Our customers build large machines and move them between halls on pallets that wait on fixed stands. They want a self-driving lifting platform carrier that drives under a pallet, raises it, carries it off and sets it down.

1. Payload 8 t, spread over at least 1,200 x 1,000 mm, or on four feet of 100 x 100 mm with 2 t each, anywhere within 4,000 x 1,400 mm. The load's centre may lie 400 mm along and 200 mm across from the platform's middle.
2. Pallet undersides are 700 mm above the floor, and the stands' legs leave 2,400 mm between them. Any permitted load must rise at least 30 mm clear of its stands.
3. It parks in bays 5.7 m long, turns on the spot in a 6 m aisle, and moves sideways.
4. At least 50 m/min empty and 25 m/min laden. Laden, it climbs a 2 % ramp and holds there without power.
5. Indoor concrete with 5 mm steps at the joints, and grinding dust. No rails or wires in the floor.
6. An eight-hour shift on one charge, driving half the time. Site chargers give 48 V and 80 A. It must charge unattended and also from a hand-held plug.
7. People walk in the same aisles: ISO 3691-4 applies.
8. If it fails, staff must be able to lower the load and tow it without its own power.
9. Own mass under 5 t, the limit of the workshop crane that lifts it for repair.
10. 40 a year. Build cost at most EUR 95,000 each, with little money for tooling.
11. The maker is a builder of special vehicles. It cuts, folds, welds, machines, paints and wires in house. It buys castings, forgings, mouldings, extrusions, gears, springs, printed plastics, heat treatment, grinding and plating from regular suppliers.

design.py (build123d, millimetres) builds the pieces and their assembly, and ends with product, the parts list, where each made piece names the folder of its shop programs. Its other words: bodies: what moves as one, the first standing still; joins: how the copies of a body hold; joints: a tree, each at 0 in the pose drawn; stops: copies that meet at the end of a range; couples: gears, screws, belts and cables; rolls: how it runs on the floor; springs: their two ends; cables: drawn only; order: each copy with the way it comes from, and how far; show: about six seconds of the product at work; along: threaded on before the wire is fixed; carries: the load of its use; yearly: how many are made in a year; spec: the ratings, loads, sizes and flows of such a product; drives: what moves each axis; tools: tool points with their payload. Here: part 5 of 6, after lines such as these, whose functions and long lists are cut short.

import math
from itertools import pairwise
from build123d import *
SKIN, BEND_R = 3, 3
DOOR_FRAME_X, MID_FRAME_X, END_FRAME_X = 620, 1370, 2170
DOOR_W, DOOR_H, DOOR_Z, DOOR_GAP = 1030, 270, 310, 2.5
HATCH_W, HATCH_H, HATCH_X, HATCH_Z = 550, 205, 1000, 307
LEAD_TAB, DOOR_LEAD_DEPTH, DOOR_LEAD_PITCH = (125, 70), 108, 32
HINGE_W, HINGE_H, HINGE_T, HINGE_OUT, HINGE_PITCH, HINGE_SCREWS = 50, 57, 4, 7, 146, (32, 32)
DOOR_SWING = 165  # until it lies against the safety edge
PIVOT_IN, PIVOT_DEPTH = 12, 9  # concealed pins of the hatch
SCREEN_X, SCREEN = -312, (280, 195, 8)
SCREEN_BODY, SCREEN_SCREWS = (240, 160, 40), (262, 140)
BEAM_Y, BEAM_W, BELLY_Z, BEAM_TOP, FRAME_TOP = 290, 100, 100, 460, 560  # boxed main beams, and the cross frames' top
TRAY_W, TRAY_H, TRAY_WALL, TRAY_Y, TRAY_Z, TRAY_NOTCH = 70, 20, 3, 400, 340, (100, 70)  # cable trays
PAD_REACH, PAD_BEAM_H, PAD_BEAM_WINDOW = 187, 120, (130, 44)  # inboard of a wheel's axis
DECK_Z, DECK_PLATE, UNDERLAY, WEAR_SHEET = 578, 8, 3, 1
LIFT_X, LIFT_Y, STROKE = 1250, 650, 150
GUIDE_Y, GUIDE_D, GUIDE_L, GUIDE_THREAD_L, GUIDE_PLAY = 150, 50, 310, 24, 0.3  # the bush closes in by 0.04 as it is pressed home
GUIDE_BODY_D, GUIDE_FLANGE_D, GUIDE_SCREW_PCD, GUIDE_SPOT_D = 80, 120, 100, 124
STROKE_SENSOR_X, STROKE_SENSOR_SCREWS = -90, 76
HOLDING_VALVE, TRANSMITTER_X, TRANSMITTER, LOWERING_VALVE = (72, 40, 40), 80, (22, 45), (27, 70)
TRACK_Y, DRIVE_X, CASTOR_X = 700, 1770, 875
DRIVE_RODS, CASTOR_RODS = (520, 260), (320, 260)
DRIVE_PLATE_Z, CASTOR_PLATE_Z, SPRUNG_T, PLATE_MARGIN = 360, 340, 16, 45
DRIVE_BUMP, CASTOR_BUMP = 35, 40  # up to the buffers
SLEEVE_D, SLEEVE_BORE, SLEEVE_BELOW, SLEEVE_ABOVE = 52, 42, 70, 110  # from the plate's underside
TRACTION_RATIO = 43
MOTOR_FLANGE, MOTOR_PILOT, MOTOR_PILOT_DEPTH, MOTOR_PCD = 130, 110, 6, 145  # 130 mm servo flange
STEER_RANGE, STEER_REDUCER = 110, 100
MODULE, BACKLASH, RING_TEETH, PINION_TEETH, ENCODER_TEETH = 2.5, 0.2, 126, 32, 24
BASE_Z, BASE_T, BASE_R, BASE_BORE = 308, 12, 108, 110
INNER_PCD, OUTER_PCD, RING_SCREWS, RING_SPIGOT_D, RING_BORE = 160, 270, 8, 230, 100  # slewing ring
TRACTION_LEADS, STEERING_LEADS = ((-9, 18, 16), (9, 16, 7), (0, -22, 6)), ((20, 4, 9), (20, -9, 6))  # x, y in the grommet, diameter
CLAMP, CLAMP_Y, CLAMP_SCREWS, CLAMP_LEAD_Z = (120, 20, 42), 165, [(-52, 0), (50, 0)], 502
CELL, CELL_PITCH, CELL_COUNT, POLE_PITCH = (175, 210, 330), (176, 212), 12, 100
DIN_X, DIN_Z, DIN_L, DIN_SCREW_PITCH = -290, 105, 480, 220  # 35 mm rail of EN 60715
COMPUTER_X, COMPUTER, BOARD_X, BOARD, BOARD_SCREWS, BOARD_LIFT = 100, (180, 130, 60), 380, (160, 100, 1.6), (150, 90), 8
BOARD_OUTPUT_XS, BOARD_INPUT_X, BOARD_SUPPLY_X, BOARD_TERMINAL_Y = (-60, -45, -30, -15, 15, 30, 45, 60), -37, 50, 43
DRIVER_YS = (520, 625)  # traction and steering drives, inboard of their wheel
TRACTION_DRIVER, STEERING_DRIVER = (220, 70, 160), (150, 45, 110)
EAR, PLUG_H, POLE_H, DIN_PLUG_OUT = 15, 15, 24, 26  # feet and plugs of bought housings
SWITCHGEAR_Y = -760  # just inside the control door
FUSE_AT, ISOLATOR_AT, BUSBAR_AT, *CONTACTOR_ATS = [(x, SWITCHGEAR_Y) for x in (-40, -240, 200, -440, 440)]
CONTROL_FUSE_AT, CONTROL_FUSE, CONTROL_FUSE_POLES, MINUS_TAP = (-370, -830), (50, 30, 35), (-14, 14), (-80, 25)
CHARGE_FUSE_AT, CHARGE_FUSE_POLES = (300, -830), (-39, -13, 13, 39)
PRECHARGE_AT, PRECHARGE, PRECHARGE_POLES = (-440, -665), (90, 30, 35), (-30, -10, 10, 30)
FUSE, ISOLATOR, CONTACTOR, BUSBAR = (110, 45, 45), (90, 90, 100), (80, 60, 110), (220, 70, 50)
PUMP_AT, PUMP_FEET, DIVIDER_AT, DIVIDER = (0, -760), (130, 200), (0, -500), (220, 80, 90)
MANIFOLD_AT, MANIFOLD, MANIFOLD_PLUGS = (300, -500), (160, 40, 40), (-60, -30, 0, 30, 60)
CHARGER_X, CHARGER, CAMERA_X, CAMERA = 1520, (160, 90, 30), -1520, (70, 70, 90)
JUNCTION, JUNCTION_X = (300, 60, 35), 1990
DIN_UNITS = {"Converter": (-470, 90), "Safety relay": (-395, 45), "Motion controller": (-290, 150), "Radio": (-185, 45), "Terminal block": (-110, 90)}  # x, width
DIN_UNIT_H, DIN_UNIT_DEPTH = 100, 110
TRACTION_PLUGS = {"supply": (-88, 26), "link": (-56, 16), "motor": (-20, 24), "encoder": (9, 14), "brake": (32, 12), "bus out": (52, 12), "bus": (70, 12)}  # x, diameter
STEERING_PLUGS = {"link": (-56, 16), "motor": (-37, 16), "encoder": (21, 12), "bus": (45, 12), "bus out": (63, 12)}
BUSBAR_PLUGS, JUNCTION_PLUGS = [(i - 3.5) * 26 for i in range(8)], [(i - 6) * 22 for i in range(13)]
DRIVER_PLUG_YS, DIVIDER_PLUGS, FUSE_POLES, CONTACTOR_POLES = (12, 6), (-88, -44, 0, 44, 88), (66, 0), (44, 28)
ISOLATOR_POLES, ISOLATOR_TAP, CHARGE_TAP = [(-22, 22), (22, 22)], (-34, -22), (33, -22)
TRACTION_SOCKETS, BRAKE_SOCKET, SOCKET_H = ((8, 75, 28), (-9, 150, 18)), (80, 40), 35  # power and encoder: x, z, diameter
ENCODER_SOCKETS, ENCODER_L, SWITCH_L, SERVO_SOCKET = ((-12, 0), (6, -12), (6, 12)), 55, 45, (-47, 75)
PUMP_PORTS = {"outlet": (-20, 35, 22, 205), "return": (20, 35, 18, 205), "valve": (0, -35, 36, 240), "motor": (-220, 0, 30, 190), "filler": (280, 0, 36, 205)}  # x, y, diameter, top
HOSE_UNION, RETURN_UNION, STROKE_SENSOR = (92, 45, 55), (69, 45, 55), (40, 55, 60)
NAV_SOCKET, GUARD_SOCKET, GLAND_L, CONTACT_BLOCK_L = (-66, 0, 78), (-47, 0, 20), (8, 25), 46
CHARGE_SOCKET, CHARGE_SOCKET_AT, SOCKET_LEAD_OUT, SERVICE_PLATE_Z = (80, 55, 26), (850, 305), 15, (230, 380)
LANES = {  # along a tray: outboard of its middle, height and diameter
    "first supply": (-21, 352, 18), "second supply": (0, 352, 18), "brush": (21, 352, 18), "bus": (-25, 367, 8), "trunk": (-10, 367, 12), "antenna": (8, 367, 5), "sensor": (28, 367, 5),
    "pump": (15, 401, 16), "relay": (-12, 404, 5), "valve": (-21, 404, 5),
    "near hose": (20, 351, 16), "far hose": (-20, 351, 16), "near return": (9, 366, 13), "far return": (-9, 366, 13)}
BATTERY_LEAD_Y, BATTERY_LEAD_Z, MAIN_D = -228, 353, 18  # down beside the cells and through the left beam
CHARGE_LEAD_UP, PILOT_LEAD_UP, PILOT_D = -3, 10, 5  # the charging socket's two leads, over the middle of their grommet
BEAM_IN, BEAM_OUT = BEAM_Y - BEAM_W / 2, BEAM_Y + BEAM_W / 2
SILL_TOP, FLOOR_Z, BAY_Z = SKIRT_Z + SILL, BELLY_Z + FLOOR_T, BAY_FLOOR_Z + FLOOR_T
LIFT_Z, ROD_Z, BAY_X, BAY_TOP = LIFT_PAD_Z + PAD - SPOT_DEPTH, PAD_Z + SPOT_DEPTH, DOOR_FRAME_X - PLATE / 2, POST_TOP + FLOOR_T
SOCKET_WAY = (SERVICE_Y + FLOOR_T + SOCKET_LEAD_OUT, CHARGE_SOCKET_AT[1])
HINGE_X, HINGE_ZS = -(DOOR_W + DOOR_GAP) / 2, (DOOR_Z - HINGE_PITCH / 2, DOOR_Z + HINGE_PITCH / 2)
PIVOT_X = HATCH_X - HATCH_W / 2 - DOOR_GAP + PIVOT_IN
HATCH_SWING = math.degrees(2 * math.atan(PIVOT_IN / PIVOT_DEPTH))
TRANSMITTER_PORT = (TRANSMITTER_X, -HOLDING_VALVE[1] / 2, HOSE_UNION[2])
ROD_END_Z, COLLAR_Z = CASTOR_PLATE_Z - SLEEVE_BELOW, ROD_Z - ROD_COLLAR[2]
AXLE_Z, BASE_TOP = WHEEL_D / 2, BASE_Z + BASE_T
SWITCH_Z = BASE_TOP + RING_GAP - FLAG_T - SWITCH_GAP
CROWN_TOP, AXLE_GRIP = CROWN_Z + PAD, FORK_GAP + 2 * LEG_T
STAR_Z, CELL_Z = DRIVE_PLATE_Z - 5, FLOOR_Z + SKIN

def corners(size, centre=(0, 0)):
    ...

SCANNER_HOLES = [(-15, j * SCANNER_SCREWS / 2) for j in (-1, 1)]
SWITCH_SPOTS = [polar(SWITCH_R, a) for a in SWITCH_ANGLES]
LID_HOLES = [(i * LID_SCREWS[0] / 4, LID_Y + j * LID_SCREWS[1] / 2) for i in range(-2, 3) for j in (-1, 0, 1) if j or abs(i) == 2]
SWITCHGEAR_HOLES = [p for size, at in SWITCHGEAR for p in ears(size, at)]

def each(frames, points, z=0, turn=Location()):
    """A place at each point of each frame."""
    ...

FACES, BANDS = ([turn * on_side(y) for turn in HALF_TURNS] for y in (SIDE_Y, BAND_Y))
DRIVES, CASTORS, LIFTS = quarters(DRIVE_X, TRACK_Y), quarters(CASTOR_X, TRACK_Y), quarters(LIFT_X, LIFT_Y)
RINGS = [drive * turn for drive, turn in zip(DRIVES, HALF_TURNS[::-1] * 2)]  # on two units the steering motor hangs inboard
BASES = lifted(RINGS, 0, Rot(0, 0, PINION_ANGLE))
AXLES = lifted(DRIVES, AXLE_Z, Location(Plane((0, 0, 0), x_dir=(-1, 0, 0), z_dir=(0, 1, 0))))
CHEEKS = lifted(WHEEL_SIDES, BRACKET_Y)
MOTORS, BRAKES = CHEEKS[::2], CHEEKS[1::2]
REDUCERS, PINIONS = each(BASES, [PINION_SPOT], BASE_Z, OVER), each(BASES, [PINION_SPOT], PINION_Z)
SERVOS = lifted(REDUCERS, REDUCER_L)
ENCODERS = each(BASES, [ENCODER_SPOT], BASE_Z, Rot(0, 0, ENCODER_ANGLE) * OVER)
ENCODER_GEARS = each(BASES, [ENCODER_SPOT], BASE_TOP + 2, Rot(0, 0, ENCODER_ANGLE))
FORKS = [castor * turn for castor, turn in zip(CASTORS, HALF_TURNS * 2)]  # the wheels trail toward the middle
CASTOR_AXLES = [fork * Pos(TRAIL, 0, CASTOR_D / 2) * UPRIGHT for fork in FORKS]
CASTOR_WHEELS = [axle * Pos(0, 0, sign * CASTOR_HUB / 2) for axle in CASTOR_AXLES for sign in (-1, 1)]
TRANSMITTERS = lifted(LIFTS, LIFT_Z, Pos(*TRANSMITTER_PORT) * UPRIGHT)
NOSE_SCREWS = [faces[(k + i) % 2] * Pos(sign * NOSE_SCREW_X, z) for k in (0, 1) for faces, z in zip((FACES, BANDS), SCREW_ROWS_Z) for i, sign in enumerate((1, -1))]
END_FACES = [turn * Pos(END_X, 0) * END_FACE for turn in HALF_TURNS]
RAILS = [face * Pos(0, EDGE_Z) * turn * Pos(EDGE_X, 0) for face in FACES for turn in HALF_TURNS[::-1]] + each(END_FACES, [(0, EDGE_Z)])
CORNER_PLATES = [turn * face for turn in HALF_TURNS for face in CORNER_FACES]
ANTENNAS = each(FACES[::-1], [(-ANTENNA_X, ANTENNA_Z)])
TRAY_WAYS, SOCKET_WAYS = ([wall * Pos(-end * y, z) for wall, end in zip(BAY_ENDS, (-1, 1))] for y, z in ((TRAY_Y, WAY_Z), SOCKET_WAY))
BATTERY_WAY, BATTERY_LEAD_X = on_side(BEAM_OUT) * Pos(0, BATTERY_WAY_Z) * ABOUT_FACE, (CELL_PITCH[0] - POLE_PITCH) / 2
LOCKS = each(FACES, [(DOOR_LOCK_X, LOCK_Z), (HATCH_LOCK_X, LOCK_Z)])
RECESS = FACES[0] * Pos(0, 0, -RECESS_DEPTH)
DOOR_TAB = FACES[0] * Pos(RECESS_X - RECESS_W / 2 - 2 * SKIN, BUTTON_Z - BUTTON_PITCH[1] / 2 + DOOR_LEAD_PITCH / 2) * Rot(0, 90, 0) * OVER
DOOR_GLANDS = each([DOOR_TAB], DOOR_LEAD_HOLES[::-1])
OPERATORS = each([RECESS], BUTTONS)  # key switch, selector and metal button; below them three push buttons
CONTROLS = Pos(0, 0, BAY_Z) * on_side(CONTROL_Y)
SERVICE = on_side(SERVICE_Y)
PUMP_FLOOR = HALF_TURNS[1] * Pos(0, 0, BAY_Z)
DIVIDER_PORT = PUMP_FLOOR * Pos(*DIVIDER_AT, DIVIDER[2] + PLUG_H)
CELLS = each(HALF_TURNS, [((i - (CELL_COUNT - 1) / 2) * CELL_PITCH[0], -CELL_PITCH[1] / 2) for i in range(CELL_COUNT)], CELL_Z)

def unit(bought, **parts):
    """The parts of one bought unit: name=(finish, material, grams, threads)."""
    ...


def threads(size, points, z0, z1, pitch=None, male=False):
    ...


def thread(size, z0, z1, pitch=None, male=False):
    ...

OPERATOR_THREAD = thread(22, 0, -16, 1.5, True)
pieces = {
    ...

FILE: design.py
    **unit("dome signal lamp 64 mm, three colours, with 85 dB sounder, 24 V 3 W", Lamp_base=("black plastic", "PC", 60, OPERATOR_THREAD), Lamp_dome=("#e6e2ea plastic", "PC", 30)),
    **unit("contact and terminal block with fixing ring, for 22 mm operators", Contact_block=("grey plastic", "PA6", 30, thread(22, 0, -16, 1.5))),
    **unit("navigation and safety laser scanner, 270 degrees, 24 V 6 W", Navigation_scanner=("#1c1f22 paint", "aluminium", 600, threads(5, SCANNER_HOLES, 0, 9)), Scanner_window=("#16262a plastic", "PC", 100)),
    **unit("obstacle laser scanner, 270 degrees, 10 m, 24 V 3 W", Guard_scanner=("#1c1f22 plastic", "PC", 250, threads(5, SCANNER_HOLES, 0, 9))),
    **unit("split cable gland M16 x 1.5, for a lead with its plug on", Cable_gland=("white plastic", "PA6", 7, thread(16, 0, -8, 1.5, True))),
    **unit("gland lock nut M16 x 1.5", Gland_nut=("white plastic", "PA6", 1, thread(16, 0, 5, 1.5))),
    **unit("hinged whip antenna 2.4 and 5 GHz on an SMA bulkhead socket", Antenna=("black plastic", "TPE", 22, thread(6.35, 0, -10, 0.7, True))),
    **unit("SMA nut 1/4-36", Antenna_nut=("brass", "brass", 0.4, thread(6.35, 0, 2, 0.7))),
}


# Bodies, joints and joins

STATIONS, SIDES = ("front left", "rear left", "rear right", "front right"), ("left", "right")
UP, DOWN = (0, 0, 1), (0, 0, -1)


def of(name, k=0, count=1):
    """The copies of a piece in unit k, where each unit has count of them."""
    return [f"{name}-{k * count + i + 1}" for i in range(count)]


def one(name, k=0):
    return f"{name}-{k + 1}"


def kit(k, names, count=1):
    return [copy for name in names.split(", ") for copy in of(name, k, count)]


def point(frame, *local):
    return [round(v, 4) for v in (frame * Pos(*local)).position]


def way(frame, local=UP):
    return [round(v, 6) for v in (frame * Pos(*local)).position - frame.position]


def hinge(name, on, frame, axis=UP, **more):
    return {"name": name, "type": "hinge", "on": on, "moves": name, "at": point(frame, 0, 0, 0), "axis": way(frame, axis), **more}


bodies, joints, stops, couples, springs, drives, joins = {"chassis": []}, [], [], [], [], [], []


def join(kind, first, others):
    joins.extend([first, other, kind] for other in others)


def suspension(name, k, frame, rods, plate_z, bump, kind):
    """A plate that slides on four rods. k counts the drive units, then the castors."""
    rebound, buffers = ROD_END_Z + SLEEVE_BELOW - plate_z, of(f"{kind} buffer", k % 4, 4)
    bodies[name] += [*kit(k, "Guide sleeve, Sleeve nut", 4), *of("Rod bush", k, 8)]
    joints.append({"name": name, "type": "slide", "on": "chassis", "moves": name, "at": point(frame, 0, 0, plate_z), "axis": UP, "range": [rebound, bump]})
    for at, stop in ((rebound, one("Rebound washer", 4 * k)), (bump, buffers[0])):
        stops.append({"joint": name, "at": at, "between": [one("Guide sleeve", 4 * k), stop]})
    for copy, spot in zip(of(f"{kind} spring", k % 4, 4), corners(rods)):
        springs.append({"copy": copy, "from": [name, point(frame, *spot, plate_z + SPRUNG_T)], "to": ["chassis", point(frame, *spot, ROD_Z)]})
    for i, buffer in enumerate(buffers, 4 * k):
        join("press", one("Guide sleeve", i), of("Rod bush", i, 2))
        join("press", one("Guide rod", i), [buffer])


for k, station in enumerate(STATIONS):
    sprung, steer, wheel = f"{station} suspension", f"{station} steering", f"{station} wheel"
    gear, servo, reader, motor = f"{station} pinion", f"{station} steering rotor", f"{station} encoder gear", f"{station} traction rotor"
    bodies[sprung] = [*kit(k, "Drive plate, Slewing ring outer, Limit flag"), *of("Outer race screw", k, RING_SCREWS), *kit(k, "Flag screw, Steering stop", 2)]
    bodies[steer] = [
        *kit(k, "Slewing ring inner, Base plate, Gear hood, Lead guard, Cable guide, Grommet, Steering reducer, Steering stator, Steering motor encoder, Steering encoder, Traction stator, Traction encoder, Brake"),
        *kit(k, "Wheel bracket, Hub journal, Hub bearing inner, Seal sleeve, Limit switch, Switch nut, Hood screw, Lead guard screw", 2), *of("Encoder screw", k, 3),
        *kit(k, "Cable guide screw, Reducer screw, Steering motor screw", 4), *kit(k, "Inner race screw, Hub screw, Flange screw", 8)]
    bodies[wheel] = [*kit(k, "Wheel rim, Drive tyre, Hub gear set, Hub key"), *kit(k, "Hub bearing outer, Hub seal", 2)]
    bodies[motor] = kit(k, "Traction rotor, Hub sun, Brake disc")
    bodies[gear] = kit(k, "Steering pinion, Reducer output, Pinion key, Pinion washer, Pinion screw")
    bodies[servo] = kit(k, "Steering rotor, Reducer sun")
    bodies[reader] = kit(k, "Encoder gear, Encoder shaft, Gear set screw")
    suspension(sprung, k, DRIVES[k], DRIVE_RODS, DRIVE_PLATE_Z, DRIVE_BUMP, "Drive")
    forward = UP if k < 2 else DOWN
    joints += [  # the encoder keeps the steering within its range; beyond it lie the limit switches, and then the steering stops
        hinge(steer, sprung, DRIVES[k] * Pos(0, 0, BASE_TOP), range=[-STEER_RANGE, STEER_RANGE]), hinge(wheel, steer, AXLES[k], forward), hinge(motor, steer, AXLES[k], forward),
        hinge(gear, steer, PINIONS[k]), hinge(servo, steer, PINIONS[k]), hinge(reader, steer, ENCODER_GEARS[k])]
    couples += [
        {"follows": motor, "drive": wheel, "ratio": -TRACTION_RATIO, "between": kit(k, "Hub sun, Hub gear set"), "unit": True},
        {"follows": gear, "drive": steer, "ratio": RING_TEETH / PINION_TEETH, "between": kit(k, "Steering pinion, Slewing ring outer")},
        {"follows": reader, "drive": steer, "ratio": RING_TEETH / ENCODER_TEETH, "between": kit(k, "Encoder gear, Slewing ring outer")},
        {"follows": servo, "drive": gear, "ratio": STEER_REDUCER, "between": kit(k, "Reducer sun, Reducer output"), "unit": True}]
    drives += [
        {"joint": wheel, "by": kit(k, "Traction stator, Traction rotor"), "rated": 224, "peak": 650, "speed": 418, "brake": True},
        {"joint": steer, "by": kit(k, "Steering stator, Steering rotor"), "rated": 440, "peak": 800, "speed": 45}]
    join("press", one("Cable guide", k), of("Grommet", k))
    join("press", one("Wheel rim", k), [*kit(k, "Drive tyre, Hub gear set"), *kit(k, "Hub bearing outer, Hub seal", 2)])

    sprung, swivel = f"{station} castor suspension", f"{station} castor"
    bodies[sprung] = [*kit(k, "Castor plate, Swivel housing, Swivel seal, Swivel cap"), *of("Swivel cup", k, 2), *of("Swivel screw", k, 6)]
    bodies[swivel] = [*kit(k, "Fork crown, Kingpin, Kingpin nut, Swivel sleeve, Castor axle, Axle nut"), *kit(k, "Fork leg, Swivel cone, Castor bearings, Axle shim", 2)]
    suspension(sprung, 4 + k, CASTORS[k], CASTOR_RODS, CASTOR_PLATE_Z, CASTOR_BUMP, "Castor")
    joints.append(hinge(swivel, sprung, FORKS[k] * Pos(0, 0, CROWN_TOP)))
    for i in (2 * k, 2 * k + 1):
        bodies[f"castor wheel {i + 1}"] = kit(i, "Castor centre, Castor tread")
        joints.append(hinge(f"castor wheel {i + 1}", swivel, Pos(CASTOR_WHEELS[i].position), (0, 1, 0)))
    join("weld", one("Fork crown", k), of("Fork leg", k, 2))
    join("press", one("Fork crown", k), of("Kingpin", k))
    join("press", one("Swivel housing", k), [*kit(k, "Swivel seal, Swivel cap"), *of("Swivel cup", k, 2)])
    for i in (2 * k, 2 * k + 1):
        join("press", one("Guide housing", i), of("Guide bush", i) + of("Guide wiper", i, 2))
        join("glue", one("Hub journal", i), of("Seal sleeve", i))  # oil-proof anaerobic retaining compound (Loctite 638), spread in the degreased bore; it also seals the seat

# The frame and the deck are MAG welded
for k in range(4):
    side, end = k // 2, int(k in (0, 3))
    web, stringer_copy, sill_copy, bulkhead_copy = one("Beam web", 2 * side + 1), one("Stringer", side), one("Side sill", side), one("Bulkhead", end)
    door_frame, lift_frame, mid_frame, posts = *kit(k, "Bay wall, Lift outrigger, Outrigger"), of("Post", k, 2) + of("End post", k)
    for rib_copy, cross_frame in zip(of("Beam rib", k, 3), (door_frame, lift_frame, mid_frame)):
        join("weld", rib_copy, [web, one("Beam flange", side)])
        join("weld", cross_frame, [web, stringer_copy])  # the seam on the web runs on over the edges of flange and cap
    join("weld", bulkhead_copy, [web, stringer_copy])
    for kind, cross_frames in (("Castor", (door_frame, lift_frame)), ("Drive", (mid_frame, bulkhead_copy))):
        join("weld", one(f"{kind} beam", k), cross_frames)
        join("weld", one(f"{kind} pad", k), [one(f"{kind} beam", k), stringer_copy])
    join("weld", one("Castor pad", k), [door_frame, lift_frame])
    join("weld", one("Lift pad", k), [web, lift_frame, mid_frame])
    for post_copy, cross_frame in zip(posts, (door_frame, mid_frame, bulkhead_copy)):
        join("weld", post_copy, [cross_frame, sill_copy])
        join("weld", sill_copy, [cross_frame])
    join("weld", one("Socket hanger", k), [posts[1], sill_copy])
    join("weld", one("Hoist socket", k), [stringer_copy, one("Socket hanger", k)])
    join("weld", one("Cable tray", k), [lift_frame, mid_frame, bulkhead_copy])
    join("weld", one("Beam web", k), kit(side, "Beam flange, Beam cap"))
    join("weld", one("Diaphragm", k), ["Beam web-1", "Beam web-3"])
    join("weld", one("Nose arm", k), kit(side, "Bulkhead, End sill"))
    join("weld", one("End bar", side), [one("Nose tab", 4 * side + 2 + k % 2)])
    join("weld", one("Bulkhead", side), of("Nose tab", k, 2))
    join("weld", ("Control floor-1", "Pump floor-1")[side], [door_frame])

    cross_girder_copy, (mid_girder_copy, long_rib_copy), end_girder_copy = one("Cross girder", 1 - end), kit(side, "Mid girder, Long rib"), one("End girder", k)
    join("weld", cross_girder_copy, [mid_girder_copy, end_girder_copy, one("Girder cap", 4 + k), one("Deck seat", k)])
    join("weld", one("Girder cap", k), [end_girder_copy, one("Nose rib", k)])
    join("weld", one("Rib cap", k), [long_rib_copy, one("Nose rib", 4 + k)])
    join("weld", long_rib_copy, [one("Girder cap", 4 + k)])
    join("weld", end_girder_copy, [one("Centre rib", 4 - 4 * end), one("Short rib", 5 * side + 4 * (k % 2))])
    join("weld", one("End rim", end), of("Nose rib", k) + of("Nose rib", 4 + k))
    join("weld", "Deck plate-1", kit(k, "End girder, Nose rib, Corner rim") + of("Nose rib", 4 + k))
    join("weld", one("Corner rim", k), [one("End rim", side)])
for floor_copy in ("Battery floor-1", "Rear shelf-1", "Front shelf-1"):
    join("weld", floor_copy, of("Beam flange", 0, 2))
join("weld", "Service plate-1", ["Bay wall-2", "Lift outrigger-2"])
join("weld", "Bay roof-1", ["Beam cap-1", *of("Bay wall", 0, 2)])
join("weld", "Deck plate-1", [*kit(0, "Side rim, End rim, Cross girder, Mid girder, Long rib", 2), *of("Short rib", 0, 10), *of("Edge rib", 0, 14), "Centre rib-1", "Centre rib-5"])
for side in range(2):
    join("weld", one("Mid girder", side), of("Centre rib", 0, 5)[1:-1] + of("Short rib", side, 5)[1:-1])
    join("weld", one("Long rib", side), of("Short rib", side, 5) + of("Edge rib", side, 7))
    join("weld", one("Side rim", side), of("Edge rib", side, 7))
join("glue", "Deck underlay-1", ["Deck plate-1", "Wear sheet-1"])
join("glue", "Crush strip-1", kit(0, "Stringer, End bar", 2))
join("glue", "Door seal-1", ["Door panel-1"])
join("press", "Deck plate-1", of("Deck plug", 0, 8))
join("press", "Bay wall-1", kit(0, "Front grommet, Blind grommet"))
join("press", "Bay wall-2", kit(0, "Rear grommet, Socket grommet"))
join("press", "Beam web-2", ["Battery grommet-1"])

bodies["lift"] = [
    *kit(0, "Deck plate, Deck underlay, Wear sheet"), *kit(0, "Side rim, End rim, Cross girder, Mid girder, Long rib", 2),
    *kit(0, "Corner rim, End girder, Rib cap, Deck seat, Deck cover, Crosshead, Cylinder rod, Rocker washer, Rocker seat", 4), *kit(0, "Girder cap, Nose rib, Guide shaft, Deck screw, Deck plug", 8),
    *of("Centre rib", 0, 5), *of("Short rib", 0, 10), *of("Edge rib", 0, 14), *of("Crosshead screw", 0, 12), *of("Cover screw", 0, 16)]
for k in range(4):  # the deck lies on its rockers and tips freely on each, under the heads of its shoulder screws; it is one body with the crossheads
    for upper, lower in pairwise(kit(k, "Deck seat, Rocker seat, Rocker washer, Crosshead")):
        join("rests", upper, [lower])
joints.append({"name": "lift", "type": "slide", "on": "chassis", "moves": "lift", "at": [0, 0, DECK_Z], "axis": UP, "range": [0, STROKE]})
stops.append({"joint": "lift", "at": 0, "between": ["Mid girder-1", "Deck rest-2"]})
# Four cylinders in step behind the flow divider: deck and load take 72 bar, and divider, seals, valves and hoses 22 more. 110 bar is rated, and the relief valve opens at 120 (1.9 kW).
drives.append({"joint": "lift", "by": ["Cylinder barrel-1", "Cylinder rod-1"], "rated": 110000, "peak": 122000, "speed": 10, "brake": True})

CONTROL_SET = [
    *kit(0, "Control pan, Lead tab, Touchscreen, Screen glass, Screen gasket, Key switch, Switch key, Selector, Selector knob, Reset button, Red cap"), *of("Screen screw", 0, 4),
    *of("Green cap", 0, 2), *of("Push button", 0, 3), *kit(0, "Legend holder, Legend tag", 5), *of("Contact block", 0, 6), *kit(2, "Cable gland, Gland nut", 2)]
for k, side in enumerate(SIDES):
    door, hatch_body = f"{side} door", f"{side} hatch"
    bodies[door] = [*([["Control door-1", *CONTROL_SET], ["Pump door-1"]][k]), *of("Hinge door leaf", k, 2), *kit(2 * k + 1, "Hinge screw, Hinge nut", 4), *kit(2 * k, "Lock barrel, Lock nut")]
    bodies[hatch_body] = [one("Hatch", k), *of("Pivot eye", k, 2), *kit(2 * k + 1, "Lock barrel, Lock nut")]
    leaves = (
        (door, (HINGE_X, DOOR_Z, HINGE_OUT), DOOR_SWING, [bodies[door][0], one("Side edge", 2 * k)], "Door panel"),
        (hatch_body, (PIVOT_X, HATCH_Z, -PIVOT_DEPTH), HATCH_SWING, kit(k, "Hatch, Hatch panel"), "Hatch panel"))
    for i, (leaf_body, pivot, swing, meeting, surround) in enumerate(leaves, 2 * k):
        lock = f"{leaf_body} lock"
        bodies[lock] = kit(i, "Lock plug, Lock cam")
        joints += [hinge(leaf_body, "chassis", FACES[k] * Pos(*pivot), (0, -1, 0), range=[0, swing], after={lock: 90}), hinge(lock, leaf_body, LOCKS[i], range=[0, 90], holds_by=kit(i, "Lock plug, Lock barrel"))]
        stops += [{"joint": leaf_body, "at": 0, "between": [bodies[leaf_body][0], one("Lock keeper", i)]}, {"joint": leaf_body, "at": swing, "between": meeting}]
        join("weld", one(surround, k), of("Lock keeper", i))
    join("weld", one("Hatch", k), of("Pivot eye", k, 2))
    join("weld", one("Hatch panel", k), of("Pivot pin", k, 2))
    join("weld", one("Nose shelf", k), [*kit(k, "Nose wrap, Band cap"), *of("Nose weld nut", k, 2)])
    join("weld", one("Nose wrap", k), of("Nut strip", k, 4))
    join("snap", one("End edge", k), of("End rail", k))
    join("snap", one("Side sill", k), of("Lead sleeve", k, 2))
    join("snap", one("End sill", k), of("Lead sleeve", 4 + k))
for k in range(4):
    join("snap", one("Side edge", k), of("Side rail", k))
join("weld", "Control pan-1", ["Control door-1", "Lead tab-1"])
join("weld", "Control plate-1", of("Plate weld nut", 0, 5))
join("snap", "Mounting rail-1", [one(name) for name in DIN_UNITS])
for k in range(2 * CELL_COUNT):
    join("rests", one("Cell", k), ["Battery tray-1"])  # and is pressed down by the hold-down, between the cell stops


# Order of assembly


def put(copies, travel=0, direction=UP, frame=Location()):
    copies = [copies] if isinstance(copies, str) else copies
    return {"put": copies, "from": way(frame, direction), "travel": travel} if travel else {"put": copies}


def group(name, steps, travel, direction=UP, frame=Location()):
    """What is built aside, and the step that brings it in."""
    return [{"group": name, "steps": steps}, put(f"@{name}", travel, direction, frame)]


def frame_steps():
    """When the frame is welded, the seats in each of its twelve pads are milled in one set-up, and it is painted with these masked."""
    steps = [put("Beam flange-1"), put("Battery floor-1", 100), put("Beam flange-2", 100), put(["Rear shelf-1", "Front shelf-1"], 100)]
    steps += [put(copies, 500) for copies in (["Beam web-2", "Beam web-4"], of("Beam rib", 0, 12), ["Beam web-1", "Beam web-3"], of("Beam cap", 0, 2), of("Diaphragm", 0, 4))]
    steps += [put(one("Bulkhead", k), 100, frame=END_FACES[k]) for k in (0, 1)]
    for k, face in enumerate(FACES):
        steps += [put(copies, 700, frame=face) for copies in (
            of("Cable tray", k, 2), kit(k, "Bay wall, Lift outrigger, Outrigger", 2), kit(k, "Drive beam, Castor beam, Lift pad", 2), kit(k, "Drive pad, Castor pad", 2),
            *(["Control floor-1", "Service plate-1", "Bay roof-1"], ["Pump floor-1"])[k], of("Stringer", k), of("Side sill", k), of("Post", k, 4) + of("End post", k, 2), of("Hoist socket", k, 2), of("Socket hanger", k, 2))]
    for k, face in enumerate(END_FACES):
        steps += [put(of("Nose arm", k, 2) + of("Nose tab", k, 4), 400, frame=face), put(kit(k, "End sill, End bar"), 100, frame=face)]
    steps += [put(of("Lead sleeve", k), 60, DOWN, rail) for k, rail in enumerate(RAILS)]
    ways = zip(("Front", "Rear", "Blind", "Socket", "Battery"), (*TRAY_WAYS, *SOCKET_WAYS, BATTERY_WAY))
    return steps + [put(f"{name} grommet-1", 30, DOWN, frame) for name, frame in ways]


def deck_steps():
    ribs = (
        of("Cross girder", 0, 2), of("Mid girder", 0, 2) + of("End girder", 0, 4), of("Girder cap", 0, 8), of("Long rib", 0, 2), of("Rib cap", 0, 4), of("Nose rib", 0, 8),
        of("Centre rib", 0, 5) + of("Short rib", 0, 10) + of("Edge rib", 0, 14), kit(0, "Side rim, End rim", 2), of("Corner rim", 0, 4), of("Deck seat", 0, 4))
    return [put("Deck plate-1"), *[put(copies, 200, DOWN) for copies in ribs], put("Deck underlay-1", 50), put("Wear sheet-1", 50)]


def sprung_steps(k, plate):
    """k counts the drive units, then the castors."""
    bushes = of("Rod bush", k, 8)
    return [put(plate), put(of("Guide sleeve", k, 4), 100), put(of("Sleeve nut", k, 4), 100, DOWN), put(bushes[::2], 60, DOWN), put(bushes[1::2], 60)]

def drive_steps(k):
    keyed_hub = [put([*kit(k, "Hub gear set, Hub sun"), *of("Hub journal", k, 2)]), put(of("Hub key", k), 20, (1, 0, 0), AXLES[k])]
    steps = [put(of("Wheel rim", k)), put(of("Drive tyre", k), 150, frame=AXLES[k]), *group(f"hub {k + 1}", keyed_hub, 250, UP, AXLES[k])]
    for i, flanged in zip((2 * k, 2 * k + 1), ("Traction stator, Traction rotor, Traction encoder", "Brake, Brake disc")):
        fitted = (kit(i, "Hub bearing inner, Hub bearing outer"), of("Seal sleeve", i), of("Hub seal", i), of("Wheel bracket", i), of("Hub screw", i, 4), kit(k, flanged), of("Flange screw", i, 4))
        steps += [put(copies, 200, frame=CHEEKS[i]) for copies in fitted]
    steps += group(f"steering drive {k + 1}", [
        put(of("Base plate", k)), put(kit(k, "Steering reducer, Reducer output, Reducer sun"), 100, DOWN), put(of("Reducer screw", k, 4), 80),
        put(kit(k, "Steering stator, Steering rotor, Steering motor encoder"), 100, DOWN), put(of("Steering motor screw", k, 4), 160, DOWN),
        {"put": of("Pinion key", k), "path": [way(BASES[k], (8, 0, 0)), [0, 0, 60]]}, put(of("Steering pinion", k), 80), put(of("Pinion washer", k), 40), put(of("Pinion screw", k), 40),
        put(kit(k, "Steering encoder, Encoder shaft"), 100, DOWN), put(of("Encoder screw", k, 3), 80), put(of("Encoder gear", k), 60),
        put(of("Gear set screw", k), 100, (1, 0, 0), ENCODER_GEARS[k]), put(of("Limit switch", k, 2), 60, DOWN), put(of("Switch nut", k, 2), 60, DOWN),
        put(of("Gear hood", k), 60), put(of("Hood screw", k, 2), 60), put(of("Lead guard", k), 60, DOWN), put(of("Lead guard screw", k, 2), 60, DOWN)], 400)
    steps += group(f"slewing ring {k + 1}", [put(kit(k, "Slewing ring outer, Slewing ring inner")), put(of("Limit flag", k), 40, DOWN), put(of("Flag screw", k, 2), 40, DOWN)], 100)
    steps += [put(of("Inner race screw", k, RING_SCREWS), 100)]
    steps += group(f"cable guide {k + 1}", [put(of("Cable guide", k)), put(of("Grommet", k), 30)], 50)
    steps += [put(of("Cable guide screw", k, 4), 40)]
    steps += group(f"drive plate {k + 1}", [*sprung_steps(k, of("Drive plate", k)), put(of("Steering stop", k, 2), 60, DOWN)], 150)
    return steps + [put(of("Outer race screw", k, RING_SCREWS), 100), put(of("Drive spring", k, 4), 150)]


def castor_steps(k):
    lower, upper = (kit(i, "Swivel cup, Swivel cone") for i in (2 * k, 2 * k + 1))
    steps = [put(of("Fork crown", k)), put(of("Fork leg", k, 2), 100, DOWN), put(of("Kingpin", k), 400, DOWN), put(of("Swivel sleeve", k), 150)]
    steps += group(f"swivel {k + 1}", [put(of("Swivel housing", k)), put(lower, 60, DOWN), put(of("Swivel seal", k), 40, DOWN)], 150)
    steps += [put(upper, 80), put(of("Kingpin nut", k), 60), put(of("Swivel cap", k), 40)]
    steps += [put(kit(i, "Castor centre, Castor tread, Castor bearings"), 300, DOWN) for i in (2 * k, 2 * k + 1)]
    steps += [put(of("Axle shim", k, 2), 300, DOWN), put(of("Castor axle", k), 250, DOWN, CASTOR_AXLES[k]), put(of("Axle nut", k), 60, UP, CASTOR_AXLES[k])]
    steps += group(f"castor plate {k + 1}", sprung_steps(4 + k, of("Castor plate", k)), 200)
    return steps + [put(of("Swivel screw", k, 6), 120), put(of("Castor spring", k, 4), 150)]


def lift_steps():
    steps = []
    for k in range(8):
        lower, upper = of("Guide wiper", k, 2)
        steps += group(f"guide {k + 1}", [put(of("Guide housing", k)), put(of("Guide bush", k), 150), put(upper, 30), put(lower, 30, DOWN)], 250)
    steps += [put(of("Guide screw", 0, 32), 200), *[put(kit(k, "Cylinder barrel, Cylinder rod"), 400) for k in range(4)]]
    steps += [put(of("Pressure transmitter", k), 30, UP, TRANSMITTERS[k]) for k in range(4)]
    fitted = (of("Cylinder screw", 0, 16), of("Stroke sensor", 0, 4), of("Stroke sensor screw", 0, 8), of("Guide shaft", 0, 8), of("Crosshead", 0, 4), of("Crosshead screw", 0, 12))
    steps += [put(copies, 450) for copies in (*fitted, kit(0, "Power pack, Flow divider, Return manifold"), of("Pump screw", 0, 8), "Lowering valve-1", of("Rest shim", 0, 8), of("Deck rest", 0, 8))]
    return steps + [put(kit(k, "Rocker washer, Rocker seat"), 40) for k in range(4)]


def electric_steps():
    steps = [put(copies, 500) for copies in (
        kit(0, "Traction driver, Steering driver", 4) + ["Floor camera-1", *of("Junction box", 0, 2)], of("Driver screw", 0, 16) + kit(0, "Camera screw", 2) + of("Junction screw", 0, 4),
        kit(0, "Main fuse, Control fuse, Charging fuse, Precharge module, Isolator, Distribution block") + of("Contactor", 0, 2), of("Switchgear screw", 0, len(SWITCHGEAR_HOLES)))]
    steps += [put("Charging brush-1", 40, DOWN), put(of("Brush screw", 0, 2), 60, DOWN), put("Charging socket-1", 150, frame=SERVICE), put(of("Charging socket screw", 0, 2), 150, frame=SERVICE)]
    on_plate = (["Mounting rail-1", "Computer-1", *of("Standoff", 0, 6)], of("Mounting rail screw", 0, 3) + of("Computer screw", 0, 2), "Output board-1", of("Board screw", 0, 6))
    plate_steps = [put("Control plate-1"), put(of("Plate weld nut", 0, 5), 30, DOWN, CONTROLS), *[put(copies, 100, frame=CONTROLS) for copies in on_plate], put([one(name) for name in DIN_UNITS], 100, frame=CONTROLS)]
    steps += [*group("control plate", plate_steps, 450), put(of("Control plate screw", 0, 3), 450)]
    steps += [put(copies, 200) for copies in ("Lid gasket-1", "Bay lid-1", of("Lid screw", 0, len(LID_HOLES)))]
    steps += [put(copies, 500) for copies in ("Battery tray-1", of("Cell stop", 0, 2), of("Tie rod", 0, 2), of("Tie nut", 0, 2))] + [put(of("Tie nut", 1, 2), 40, DOWN)]
    return steps + [put(copies, 500) for copies in (of("Tie nut", 2, 2), of("Cell", 0, 2 * CELL_COUNT), "Hold-down-1", of("Tie nut", 3, 2))]


def lock_steps(i):
    return [put(kit(i, "Lock barrel, Lock plug"), 50, UP, LOCKS[i]), put(of("Lock nut", i), 100, DOWN, LOCKS[i]), put(of("Lock cam", i), 100, DOWN, LOCKS[i])]


def control_steps():
    front = (
        kit(0, "Touchscreen, Screen glass, Screen gasket"), of("Legend holder", 0, 5), of("Legend tag", 0, 5), kit(0, "Key switch, Switch key"), kit(0, "Selector, Selector knob"),
        ["Reset button-1", *of("Push button", 0, 3)], [*of("Green cap", 0, 2), "Red cap-1"])
    tab = [put("Lead tab-1", 40, UP, DOOR_TAB), put(of("Cable gland", 2, 2), 40, UP, DOOR_TAB), put(of("Gland nut", 2, 2), 30, DOWN, DOOR_TAB)]
    return [put("Control pan-1", 60, DOWN, RECESS), *tab, *[put(copies, 100, UP, RECESS) for copies in front], put(of("Screen screw", 0, 4) + of("Contact block", 0, 6), 100, DOWN, RECESS)]


def side_steps(k):
    face, door_copy = FACES[k], ("Control door-1", "Pump door-1")[k]
    leaf = [put(of("Hatch", k)), *[put(kit(i, "Pivot eye, Pivot pin"), 40, DOWN, face) for i in (2 * k, 2 * k + 1)]]
    steps = group(f"hatch panel {k + 1}", [put(of("Hatch panel", k)), *group(f"hatch {k + 1}", leaf, 150, DOWN, face), put(of("Lock keeper", 2 * k + 1), 150, DOWN, face), *lock_steps(2 * k + 1)], 200, UP, face)
    leaf, seal = ([put(door_copy), *control_steps()], [put("Door seal-1", 30, UP, face)]) if k == 0 else ([put(door_copy)], [])
    door_panel_steps = [put(of("Door panel", k)), put(of("Lock keeper", 2 * k), 150, DOWN, face), *seal, *group(f"door {k + 1}", leaf, 150, UP, face)]
    door_panel_steps += [*[put(kit(i, "Hinge frame leaf, Hinge door leaf"), 50, UP, face) for i in (2 * k, 2 * k + 1)], put(of("Hinge screw", k, 8), 50, UP, face)]
    door_panel_steps += [put(of("Hinge nut", k, 8), 50, DOWN, face), *lock_steps(2 * k)]
    steps += group(f"door panel {k + 1}", door_panel_steps, 200, UP, face)
    fitted = (of("Vent panel", k), of("Panel screw", k, 8) + of("Panel screw", k + 2, 8), kit(k, "Socket plate, Side rail", 2), of("Edge stop", k, 4))
    fitted += (of("Socket screw", k, 8) + kit(k, "Rail screw, Edge stop screw", 4),)
    return steps + [put(copies, 200, UP, face) for copies in fitted] + [put(of("Side edge", k, 2), 60, UP, face)]


def nose_steps(k):
    face = END_FACES[k]
    steps = [put(of("Nose wrap", k)), *[put(of("Nut strip", i, 2), 30, DOWN, CORNER_PLATES[i]) for i in (2 * k, 2 * k + 1)]]
    steps += [put(of("Nose shelf", k), 50), put(of("Nose weld nut", k, 2), 30, DOWN), put(of("Band cap", k), 150)]
    steps += [put(of("Cable gland", k, 2), 350, UP, face), put(of("Gland nut", k, 2), 100, DOWN, face)]
    steps += [put(of("Guard scanner", k), 150), put(of("Guard scanner screw", k, 2), 350, DOWN)]
    steps += group(f"scanner {k + 1}", [put(of("Scanner foot", k)), put(kit(k, "Navigation scanner, Scanner window"), 50), put(of("Scanner screw", k, 2), 40, DOWN)], 150)
    steps += [put(of("Foot screw", k, 2), 150), put(of("Antenna", k), 50, UP, ANTENNAS[k]), put(of("Antenna nut", k), 30, DOWN, ANTENNAS[k])]
    for i in (2 * k, 2 * k + 1):
        plate = CORNER_PLATES[i]
        fitted = [put(kit(i, names), 50, UP, plate) for names in ("Stop button, Stop head", "Lamp base, Lamp dome")]
        steps += group(f"corner {i + 1}", [put(of("Corner plate", i)), *fitted, put([one("Contact block", 6 + i), one("Contact block", 10 + i)], 60, DOWN, plate)], 100, UP, plate)
        steps += [put(of("Corner screw", i, 4), 100, UP, plate)]
    edge = (of("End rail", k), of("Edge stop", 4 + k, 2), kit(4 + k, "Rail screw, Edge stop screw", 2), of("End edge", k))
    fixing = [put(of("Nose shim", 2 * k, 2), 150, DOWN), put(of("Nose shim", 2 * k + 1, 2), 100), *[put(of("Nose screw", i), 60, UP, NOSE_SCREWS[i]) for i in range(4 * k, 4 * k + 4)]]
    return [*group(f"nose {k + 1}", steps, 400, UP, face), *fixing, *[put(copies, 100, UP, face) for copies in edge]]


order = [*frame_steps(), *[put(of("Cable clamp", k), 150, (0, -1, 0), DRIVES[k]) for k in range(4)], put(of("Cable clamp screw", 0, 8), 60)]
order += [put(of("Guide rod", 0, 32), 500, DOWN), put(of("Rod nut", 0, 32), 60), put(kit(0, "Drive buffer, Castor buffer", 16), 300, DOWN)]
for k in range(4):
    order += group(f"drive unit {k + 1}", drive_steps(k), 550, DOWN) + group(f"castor {k + 1}", castor_steps(k), 550, DOWN)
order += [put(of(name, 0, 32), 260, DOWN) for name in ("Rebound washer", "Preload screw")]
order += [*lift_steps(), *electric_steps(), *nose_steps(0), *nose_steps(1), put("Crush strip-1", 50), *side_steps(0), *side_steps(1)]
order += [*group("deck", deck_steps(), 200), put(of("Deck screw", 0, 8), 250), put(of("Deck plug", 0, 8) + of("Deck cover", 0, 4), 50), put(of("Cover screw", 0, 16), 50)]

#
# 48 V   24 cells in series, 400 Ah, both poles clear of the frame. Plus: 315 A fuse, isolator, main contactor, distribution block; minus straight to the block (95 mm2).
#        The precharge module bridges the main contactor with 10 ohm, and passes the coil's current on when the drives' capacitors are full.
#        Four ways of 80 A feed the traction drives (2 x 16 mm2), which pass 35 A on to the steering drives; one of 63 A feeds the pump (2 x 10 mm2).
# Charge 80 A, through the charging fuse to the isolator (25 mm2), so the drives may be off. The socket needs no coil, and charges a flat battery.
#        The charger's plug bridges the socket's two pilot contacts, whose lead goes to the safety relay: while it is in, torque is cut and the brakes stay on.
#        The brush block is dead until the second contactor closes both its poles.
# 24 V   Converter, 20 A; its plus comes from the isolator through a 16 A fuse, its minus from the distribution block.
#        It feeds the fused terminal blocks, and they the controller, safety relay, computer, radio, output board, door and junction boxes.
# Traction motor, 62 A (180 A peak): traction driver, 3 x 10 mm2. Its encoder and its 24 V brake: the same driver, a cable each.
# Steering motor, 11 A (35 A peak), with its encoder: steering driver, hybrid cable. Absolute encoder: the same driver. Limit switches: the encoder's inputs.
# Drives: CANopen, brake supply and two safe-torque-off channels, in one bus cable to each end, which runs through its four drivers.
# Contactor coils, pump relay, 4/2 valve, lamps and sounders: output board. The main contactor's coil and the pump relay are wired through the safety relay.
# The lamps are reached through the terminal block and the trunks. Each pressure transmitter shares the lead of the stroke sensor beside it.
# Stop buttons, safety edges, crush strip, scanners, stroke sensors and camera: junction box at each end, then its trunk to the terminal block.
# Stops  A stop button or an edge trips the safety relay, which cuts the drives' torque, drops the main contactor with the pump, and lets the brakes fall in.
#        A scanner calls a protective stop: the motors brake, torque is cut at standstill, and the contactor stays in. Its field is switched with speed, heading and docking.
#        Where a field is muted the relay holds the speed to 0.1 m/s: an edge then trips in 8 mm, and the laden vehicle stands 13 mm later, within the edge's 41.
#        The deck sinks only at a standstill, with the sounders on and the scanners' fields clear for 1 m all round, so that nobody reaches a scanner's top; in a dock
#        the fields follow its stands and are not muted for this. A field that is entered drops the pump relay, and the holding valves shut.
#        The crush strip stops the sinking deck too, and raises it again.
# Load   The relay frees the drives only while the stroke sensors see the deck 15 mm or more off its rests. It then stands on oil, and the transmitters weigh it
#        however it was loaded. Laden, or without their signal, the speed is 0.5 m/s. Lifting and travel stop above 8.8 t, or with the load's centre more
#        than 400 along or 200 across from the deck's.
#        Without power the brakes are freed by their release screws and the deck is lowered by hand pump and valve override; towing pins go into the hoist sockets.
# Oil    Up: pump, the lowering valve's check, flow divider, holding valve, piston; the rod's side drains through the manifold.
#        Down: the 4/2 valve turns the pump on to the manifold. The lowering valve passes only 10 mm/s, so the manifold stays at its relief's 30 bar, and all
#        four holding valves stand open (the heaviest corner's needs 19). The load then bears on the divider, which meters the four alike.
#        With the pump off the holding valves are shut. The lift stops if the stroke sensors differ by 8 mm; the pistons level again on their bottoms.

BEND = 3.3  # diameters
OVER_RIM_Z, OVER_TRAY_Z, OVER_HOSE_Z, LEAD_Z = 371, 385, 402, 412  # the layers in which hoses and cables leave a tray and cross a beam
ORANGE, RED, GREY, VIOLET = "#e06a12 plastic", "#b3201c plastic", "grey plastic", "#5b3f8c plastic"
LEFT, RIGHT = -1, 1
cables = []


def along(frame, *points):
    return [(frame * Pos(*p)).position for p in points]


def lay(body, points, diameter):
    """The way through these points, with every corner rounded."""
    points = [Vector(p) for p in points]
    ways = [(b - a).normalized() for a, b in pairwise(points)]
    laid = [(points[0], ways[0])]
    for corner, (before, after) in zip(points[1:], pairwise(ways)):
        reach = BEND * diameter * math.tan(math.radians(before.get_angle(after)) / 2)
        laid += [(corner - before * reach, before), (corner + after * reach, after)]
    laid.append((points[-1], ways[-1]))
    kept = [laid[0], *(b for a, b in pairwise(laid) if (b[0] - a[0]).length > 1)]
    return [[body, [round(v, 2) for v in p], [round(v, 4) for v in heading]] for p, heading in kept]


def cable(diameter, points, finish="black rubber", body="chassis", beyond=None):
    """beyond: the body and the points where it goes on after a free span."""
    cables.append({"d": diameter, "finish": finish, "through": lay(body, points, diameter) + (lay(*beyond, diameter) if beyond else [])})


def level(z, *spots):
    return [(p[0], p[1], z) for p in spots]


def arch(start, end, z, *by):
    """From one upright plug to another, at the height z."""
    return [start, *level(z, start, *by, end), end]


def plug(at, size, x=0, y=0, floor=BAY_Z):
    return at[0] + x, at[1] + y, floor + size[2] + PLUG_H


def driver_plug(name, steering=False):
    x, size = (TRACTION_PLUGS, STEERING_PLUGS)[steering][name][0], (TRACTION_DRIVER, STEERING_DRIVER)[steering]
    return plug((0, DRIVER_YS[steering]), size, x, DRIVER_PLUG_YS[steering], FLOOR_Z)


def junction_port(side, rank):
    return plug((JUNCTION_X, side * JUNCTION_PLUGS[-1 - rank]), JUNCTION, floor=FLOOR_Z)


def rail_plug(name, x, row=0):
    return point(CONTROLS, DIN_UNITS[name][0] + x, DIN_Z + DIN_UNIT_H / 2 + PLUG_H, DIN_PLUG_OUT + 8 * row)


def computer_plug(x, row):
    return point(CONTROLS, COMPUTER_X + x, DIN_Z + COMPUTER[1] / 2, DIN_PLUG_OUT + 8 * row)


def board_terminal(x, side=1):
    return point(CONTROLS, BOARD_X + x, DIN_Z + side * (BOARD_TERMINAL_Y + 4), BOARD_LIFT + BOARD[2] + 4)


def lane(name, x, z=None, side=LEFT):
    """A point of a lane, or above it."""
    return x, side * (TRAY_Y + LANES[name][0]), z or LANES[name][1]


def into_lane(name, start, z=None, drop=()):
    """Up from a plug in the control bay and across to its lane. If it comes in at a height z, it sinks between the two x of drop."""
    entry = lane(name, start[0], z)
    return [start, (*start[:2], entry[2]), entry, *([lane(name, drop[0], z), lane(name, drop[1])] if drop else [])]


def out_of_lane(name, rise, x, z, side=LEFT):
    """It rises to z between the two x of rise, and turns off at x."""
    return [lane(name, rise[0], side=side), lane(name, rise[1], z, side), lane(name, x, z, side)]


# Battery and switchgear
CHARGE_D = 10
POLES = [at.position for at in each(CELLS, [(-POLE_PITCH / 2, 0), (POLE_PITCH / 2, 0)], CELL[2] + POLE_H + MAIN_D / 2)]
for i in range(1, len(POLES), 2):
    if i != CELL_COUNT - 1:
        cable(MAIN_D, [POLES[i], POLES[(i + 1) % len(POLES)]])
PLUS, MINUS = POLES[CELL_COUNT - 1], POLES[CELL_COUNT]
WAYS = [plug(BUSBAR_AT, BUSBAR, x) for x in BUSBAR_PLUGS]  # pump, minus, plus, the charge's minus, and the four drive units
FUSE_OUT, FUSE_IN = (plug(FUSE_AT, FUSE, *p) for p in corners(FUSE_POLES)[::2])
SWITCH_OUT, SWITCH_IN = (plug(ISOLATOR_AT, ISOLATOR, *p) for p in ISOLATOR_POLES)
MAIN_COIL, MAIN_OUT, _, MAIN_IN = (plug(CONTACTOR_ATS[0], CONTACTOR, *p) for p in corners(CONTACTOR_POLES))
_, CHARGE_COIL, CHARGE_OUT, FROM_BRUSH = (plug(CONTACTOR_ATS[1], CONTACTOR, *p) for p in corners(CONTACTOR_POLES))
CHARGE_PLUS, CHARGE_MINUS, FROM_CONTACTOR, FROM_SOCKET = (plug(CHARGE_FUSE_AT, FUSE, x) for x in CHARGE_FUSE_POLES)
LOAD_SIDE, COIL_IN, BATTERY_SIDE, COIL_OUT = (plug(PRECHARGE_AT, PRECHARGE, x) for x in PRECHARGE_POLES)
for pole, end, finish in ((PLUS, FUSE_IN, RED), (MINUS, WAYS[1], "black rubber")):
    cable(MAIN_D, [pole, (pole.X, BATTERY_LEAD_Y, pole.Z), *level(BATTERY_LEAD_Z, (pole.X, BATTERY_LEAD_Y), (pole.X, SWITCHGEAR_Y + 120), end), end], finish)
cable(MAIN_D, arch(FUSE_OUT, SWITCH_IN, 345), RED)
cable(MAIN_D, arch(SWITCH_OUT, MAIN_IN, 352), RED)
cable(MAIN_D, arch(MAIN_OUT, WAYS[2], 378, (MAIN_OUT[0] + 70, SWITCHGEAR_Y + 125), (WAYS[2][0], SWITCHGEAR_Y + 125)), RED)
for stud, end in ((MAIN_IN, BATTERY_SIDE), (MAIN_OUT, LOAD_SIDE)):
    cable(6, [*level(stud[2] - PLUG_H / 2, (stud[0], stud[1] + 11), end), end], RED)
cable(CHARGE_D, arch(CHARGE_PLUS, plug(ISOLATOR_AT, ISOLATOR, *CHARGE_TAP), 320), RED)
cable(CHARGE_D, arch(CHARGE_MINUS, WAYS[3], 280))
cable(MAIN_D, arch(CHARGE_OUT, FROM_CONTACTOR, 355), ORANGE)
socket_side = (CHARGE_SOCKET_AT[0] - CHARGE_SOCKET[1] / 2, -SOCKET_WAY[0])
cable(MAIN_D, [*level(SOCKET_WAY[1] + CHARGE_LEAD_UP, socket_side, (BAY_X - 60, socket_side[1]), FROM_SOCKET), FROM_SOCKET], ORANGE)
x = LIFT_X - 45
cable(MAIN_D, [*into_lane("brush", FROM_BRUSH), *out_of_lane("brush", (900, 1050), x, OVER_TRAY_Z), (x, -BEAM_IN + 40, OVER_TRAY_Z), *level(280, (x, 0), (CHARGER_X, 0)), (CHARGER_X, 0, BELLY_Z)], ORANGE)

# Power pack and hoses: near ones to the right cylinders, far ones through both beams to the left
OUTLET, RETURN, VALVE, PUMP_MOTOR = (point(PUMP_FLOOR * Pos(*PUMP_AT), x, y, top) for x, y, _, top in list(PUMP_PORTS.values())[:4])
SECTIONS = [point(PUMP_FLOOR, *plug(DIVIDER_AT, DIVIDER, -x, floor=0)) for x in DIVIDER_PLUGS]
BRANCHES = [point(PUMP_FLOOR, *plug(MANIFOLD_AT, MANIFOLD, -x, floor=0)) for x in MANIFOLD_PLUGS]
HOSE_D, RETURN_D = LANES["near hose"][2], LANES["near return"][2]
cable(HOSE_D, arch(OUTLET, point(DIVIDER_PORT, 0, 0, LOWERING_VALVE[1]), 430))
cable(RETURN_D, arch(RETURN, BRANCHES[2], 425))
for k, i in enumerate((1, 3, 4, 0)):
    far, lift_x = k < 2, LIFTS[k].position.X
    end = math.copysign(1, lift_x)
    for kind, start, (x, y, z), over_z in (("hose", SECTIONS[i], HOSE_UNION, OVER_RIM_Z), ("return", BRANCHES[i], RETURN_UNION, OVER_RIM_Z + HOSE_D)):
        name, union = f"{'far' if far else 'near'} {kind}", point(LIFTS[k], x, y, LIFT_Z + z)
        turn_x = union[0] - 37 * far
        route = [start, (*start[:2], LANES[name][1]), lane(name, start[0] + end * (40 if far else 80), side=RIGHT), *out_of_lane(name, (end * 900, end * 1050), turn_x, over_z, RIGHT)]
        across = [(turn_x, BEAM_IN, over_z), *level(OVER_TRAY_Z - 2, (turn_x, -BEAM_IN), (turn_x, -BEAM_OUT), (union[0], -TRAY_Y - 40))] if far else [(union[0], TRAY_Y + 90, over_z)]
        cable(LANES[name][2], [*route, *across, (union[0], union[1] * 0.93, union[2]), union])


def to_pump_bay(name, start, crossing_x, end, z):
    """Out of the control bay, through both beams at a lift and back along the right tray."""
    wall_x = math.copysign(BAY_X, crossing_x)
    return [*start, lane(name, crossing_x), lane(name, crossing_x, side=RIGHT), lane(name, 0.9 * wall_x, side=RIGHT), lane(name, 0.65 * wall_x, z, RIGHT), (*end[:2], z), end]


OUTPUTS = [board_terminal(x) for x in BOARD_OUTPUT_XS]  # main contactor, charging contactor, pump relay, valve, and four for the lamps
cable(LANES["pump"][2], to_pump_bay("pump", into_lane("pump", WAYS[0]), -LIFT_X - 40, (PUMP_MOTOR[0] - 4, *PUMP_MOTOR[1:]), 460), ORANGE)
cable(5, to_pump_bay("relay", into_lane("relay", rail_plug("Safety relay", -10), 418, (-460, -540)), -LIFT_X - 18, (PUMP_MOTOR[0] + 10, *PUMP_MOTOR[1:]), 478), GREY)
cable(5, to_pump_bay("valve", into_lane("valve", OUTPUTS[3]), -LIFT_X - 9, VALVE, 490), GREY)
for lift_frame in LIFTS:  # from the transmitter to the stroke sensor, between the cylinder and the outer guide
    x, y, z = TRANSMITTER_PORT
    between = GUIDE_BODY_D / 2 - GUIDE_Y + 20
    cable(5, along(lift_frame, *level(LIFT_Z + z, (x, y - TRANSMITTER[1]), (x, between), (STROKE_SENSOR_X, between), (STROKE_SENSOR_X, -STROKE_SENSOR[1] / 2))), GREY)

# Drive units. The five leads pass the beam and the clamp, hang in a loose loop of 0.7 m that takes the twist and the springs' travel,
# and go down the steering axis and out between the lead guard and the base plate
TWIST_Z, DUCT_Z, LOOP = STAR_Z + 15, BASE_Z - 11, (150, -115)
for k, station in enumerate(STATIONS):
    unit_frame, ring, steer = DRIVES[k], RINGS[k], f"{station} steering"
    power, reading = (point(MOTORS[k], x, MOTOR_FLANGE / 2 + SOCKET_H, z) for x, z, _ in TRACTION_SOCKETS)
    brake, servo = point(BRAKES[k], 0, *BRAKE_SOCKET), point(SERVOS[k], 0, *SERVO_SOCKET)
    bus_socket, *switch_sockets = (point(ENCODERS[k], *p, ENCODER_L + PLUG_H) for p in ENCODER_SOCKETS)
    spots = [tuple(p) for p in along(unit_frame, *level(0, *TRACTION_LEADS)) + along(ring, *level(0, *STEERING_LEADS))]
    (_, servo_y, _), (_, bus_y, _) = STEERING_LEADS
    leads = (
        (ORANGE, driver_plug("motor"), 462, [], power), ("#2f7d3a plastic", driver_plug("encoder"), 440, [], reading), (GREY, driver_plug("brake"), 440, [], brake),
        (ORANGE, driver_plug("motor", True), 480, [(165, servo_y, 0)], servo), (VIOLET, driver_plug("encoder", True), 450, [(112, bus_y, 0), (112, -95, 0)], None))
    for (finish, start, loop_z, turns, socket), spot, (_, _, diameter) in zip(leads, spots, TRACTION_LEADS + STEERING_LEADS):
        duct, x = [spot, *map(tuple, along(ring, *turns))], start[0]
        tail = [(*socket[:2], DUCT_Z), socket] if socket else [*level(bus_socket[2] - 45, duct[-1], bus_socket), bus_socket]
        to_clamp = [start, *level(LEAD_Z, start, (x, TRACK_Y - BEAM_OUT - 20)), (x, PAD_REACH + 35, CLAMP_LEAD_Z)]
        loop = [*level(CLAMP_LEAD_Z, (x, LOOP[1] + x), (LOOP[0] - x, LOOP[1] + x)), *level(loop_z, (LOOP[0] - x, -x), (LOOP[0] - x - 70, -x))]
        cable(diameter, along(unit_frame, *to_clamp, *loop), finish, beyond=(steer, [(*spot[:2], TWIST_Z), *level(DUCT_Z, *duct), *tail]))
    for spot, socket, drop in zip(SWITCH_SPOTS, switch_sockets, (14, 20)):
        cable(4, arch(point(BASES[k], *spot, SWITCH_Z - SWITCH_L), socket, socket[2] - drop, point(ring, 130, -70, 0)), body=steer)
    for diameter, finish, start, end in ((10, ORANGE, "link", "link"), (8, VIOLET, "bus out", "bus")):
        cable(diameter, along(unit_frame, *arch(driver_plug(start), driver_plug(end, True), driver_plug(start)[2] + 40)), finish)


def signal_lane(name, start, end):
    """From the control bay to over the tray of a drive bay. The rear ones pass over the battery's leads and the front ones."""
    over_z, drop = (381, (start[0] - 45, start[0] - 100)) if end < 0 else (420 + 12 * (name == "antenna"), (400, 540))
    return [*into_lane(name, start, over_z, drop), lane(name, end * (MID_FRAME_X + 20)), lane(name, end * (MID_FRAME_X + 110), OVER_HOSE_Z)]


for end, stations, ways in ((-1, (3, 0), (5, 4)), (1, (1, 2), (6, 7))):
    for k, i, name in zip(stations, ways, ("first supply", "second supply")):
        supply = point(DRIVES[k], *driver_plug("supply"))
        entry = into_lane(name, WAYS[i], 376, (-60, -120)) if end < 0 else into_lane(name, WAYS[i])
        cable(MAIN_D, [*entry, *out_of_lane(name, (supply[0] - end * 190, supply[0] - end * 80), supply[0], OVER_TRAY_Z), (*supply[:2], OVER_TRAY_Z), supply], ORANGE)
    bus = point(DRIVES[min(stations)], *driver_plug("bus"))
    cable(8, [*signal_lane("bus", rail_plug("Motion controller", end * 20), end), lane("bus", bus[0], OVER_HOSE_Z), (*bus[:2], OVER_HOSE_Z), bus], VIOLET)
    near, far = (point(DRIVES[k], *driver_plug("bus out", True)) for k in stations)
    cable(8, arch(near, far, near[2] + 40), VIOLET)

# Controls
FUSED, TO_FUSE = (plug(CONTROL_FUSE_AT, CONTROL_FUSE, x) for x in CONTROL_FUSE_POLES)
cable(6, arch(plug(ISOLATOR_AT, ISOLATOR, *ISOLATOR_TAP), TO_FUSE, 315), RED)
cable(6, arch(FUSED, rail_plug("Converter", -25), 405), RED)
minus_tap, converter_minus = plug(BUSBAR_AT, BUSBAR, *MINUS_TAP), rail_plug("Converter", 25, 1)
beside = (converter_minus[0], SWITCHGEAR_Y + 135)
cable(6, [minus_tap, *level(270, minus_tap, (0, beside[1]), beside), *level(390, beside, converter_minus), converter_minus])
for row, name in enumerate(("Converter", "Safety relay", "Motion controller", "Radio"), 5):
    cable(5, arch(rail_plug(name, 0, row), rail_plug("Terminal block", 0, row), 370), GREY)
cable(5, arch(rail_plug("Safety relay", 0, 4), rail_plug("Motion controller", -50, 4), 370), GREY)
for row, name in enumerate(("Terminal block", "Radio", "Motion controller"), 1):
    cable(5, arch(rail_plug(name, 15, row), computer_plug(-25 * row, row), 370), GREY)
for start, x, z, drop in ((rail_plug("Terminal block", 30, 4), BOARD_SUPPLY_X, 416, 28), (rail_plug("Motion controller", 40, 4), BOARD_INPUT_X, 426, 50)):
    inlet, beside = board_terminal(x, -1), (BOARD_X + BOARD[0] / 2 + drop, start[1])
    cable(7, [start, *level(z, start, beside), *level(inlet[2] - drop, beside, inlet), inlet], GREY)
for output, row in zip(OUTPUTS[:3:2], (1, 2)):
    end = rail_plug("Safety relay", 10, row)
    cable(5, arch(output, end, 436, (output[0] - 20, end[1])), GREY)
cable(5, arch(rail_plug("Safety relay", -12, 9), COIL_IN, 360), GREY)
cable(5, arch(COIL_OUT, MAIN_COIL, 320), GREY)
cable(5, arch(OUTPUTS[1], CHARGE_COIL, 385), GREY)
pilot_in, x, y = rail_plug("Safety relay", 10, 8), BAY_X - 30, SWITCHGEAR_Y + 145  # the pilot lead runs down the rear wall and along the floor
down, up = (x, socket_side[1] + 50), (pilot_in[0], y)
from_socket = level(SOCKET_WAY[1] + PILOT_LEAD_UP, socket_side, (x, socket_side[1]), down)
cable(PILOT_D, [*from_socket, *level(BAY_Z + PILOT_D, down, (x, y), up), *level(360, up, pilot_in), pilot_in], GREY)
for i, output in enumerate(OUTPUTS[4:]):
    end = rail_plug("Terminal block", 20, 5 + i)
    cable(4, arch(output, end, 435, (output[0] - 20, end[1])), GREY)

# The door's leads leave it through two glands, and hang in a loop that lets it swing right back
BLOCKS = [point(at, 0, 0, -SKIN - CONTACT_BLOCK_L) for at in OPERATORS]
BEHIND_Y = BLOCKS[0][1] + 22
for a, b in pairwise(BLOCKS[i] for i in (0, 1, 2, 5, 4, 3)):
    cable(4, [(a[0] + 6, a[1], a[2] + 6), (a[0] + 6, BEHIND_Y, a[2] + 6), (b[0] - 6, BEHIND_Y, b[2] - 6), (b[0] - 6, b[1], b[2] - 6)], GREY, "left door")
SCREEN_PLUG = point(RECESS, SCREEN_X, BLOCKS[3][2] + DOOR_LEAD_PITCH, -SCREEN_BODY[2])
for start, gland_frame, end, x, z in zip((BLOCKS[3], SCREEN_PLUG), DOOR_GLANDS, (rail_plug("Terminal block", -30, 9), computer_plug(40, 3)), (-570, -585), (425, 443)):
    outlet = point(gland_frame, 0, 0, GLAND_L[1] + 5)
    loop = [(x, -850, outlet[2] - 15), *level(BAY_Z + 25, (x, -810), (x, -740)), (x, -740, z), (end[0] - 60, end[1] - 40, z), (*end[:2], z), end]
    cable(6, [start, (start[0], outlet[1], start[2]), outlet], GREY, "left door", ("chassis", loop))

# The ends, each in the frame of the rear one. The nose's leads pass the bulkhead's window; a junction box's outer ports serve the nearest leads
NOSE_LEAD_X, NOSE_LEAD_PITCH, NOSE_LEAD_Z, INNER_LEAD_X = 2248, 14, 400, 1905
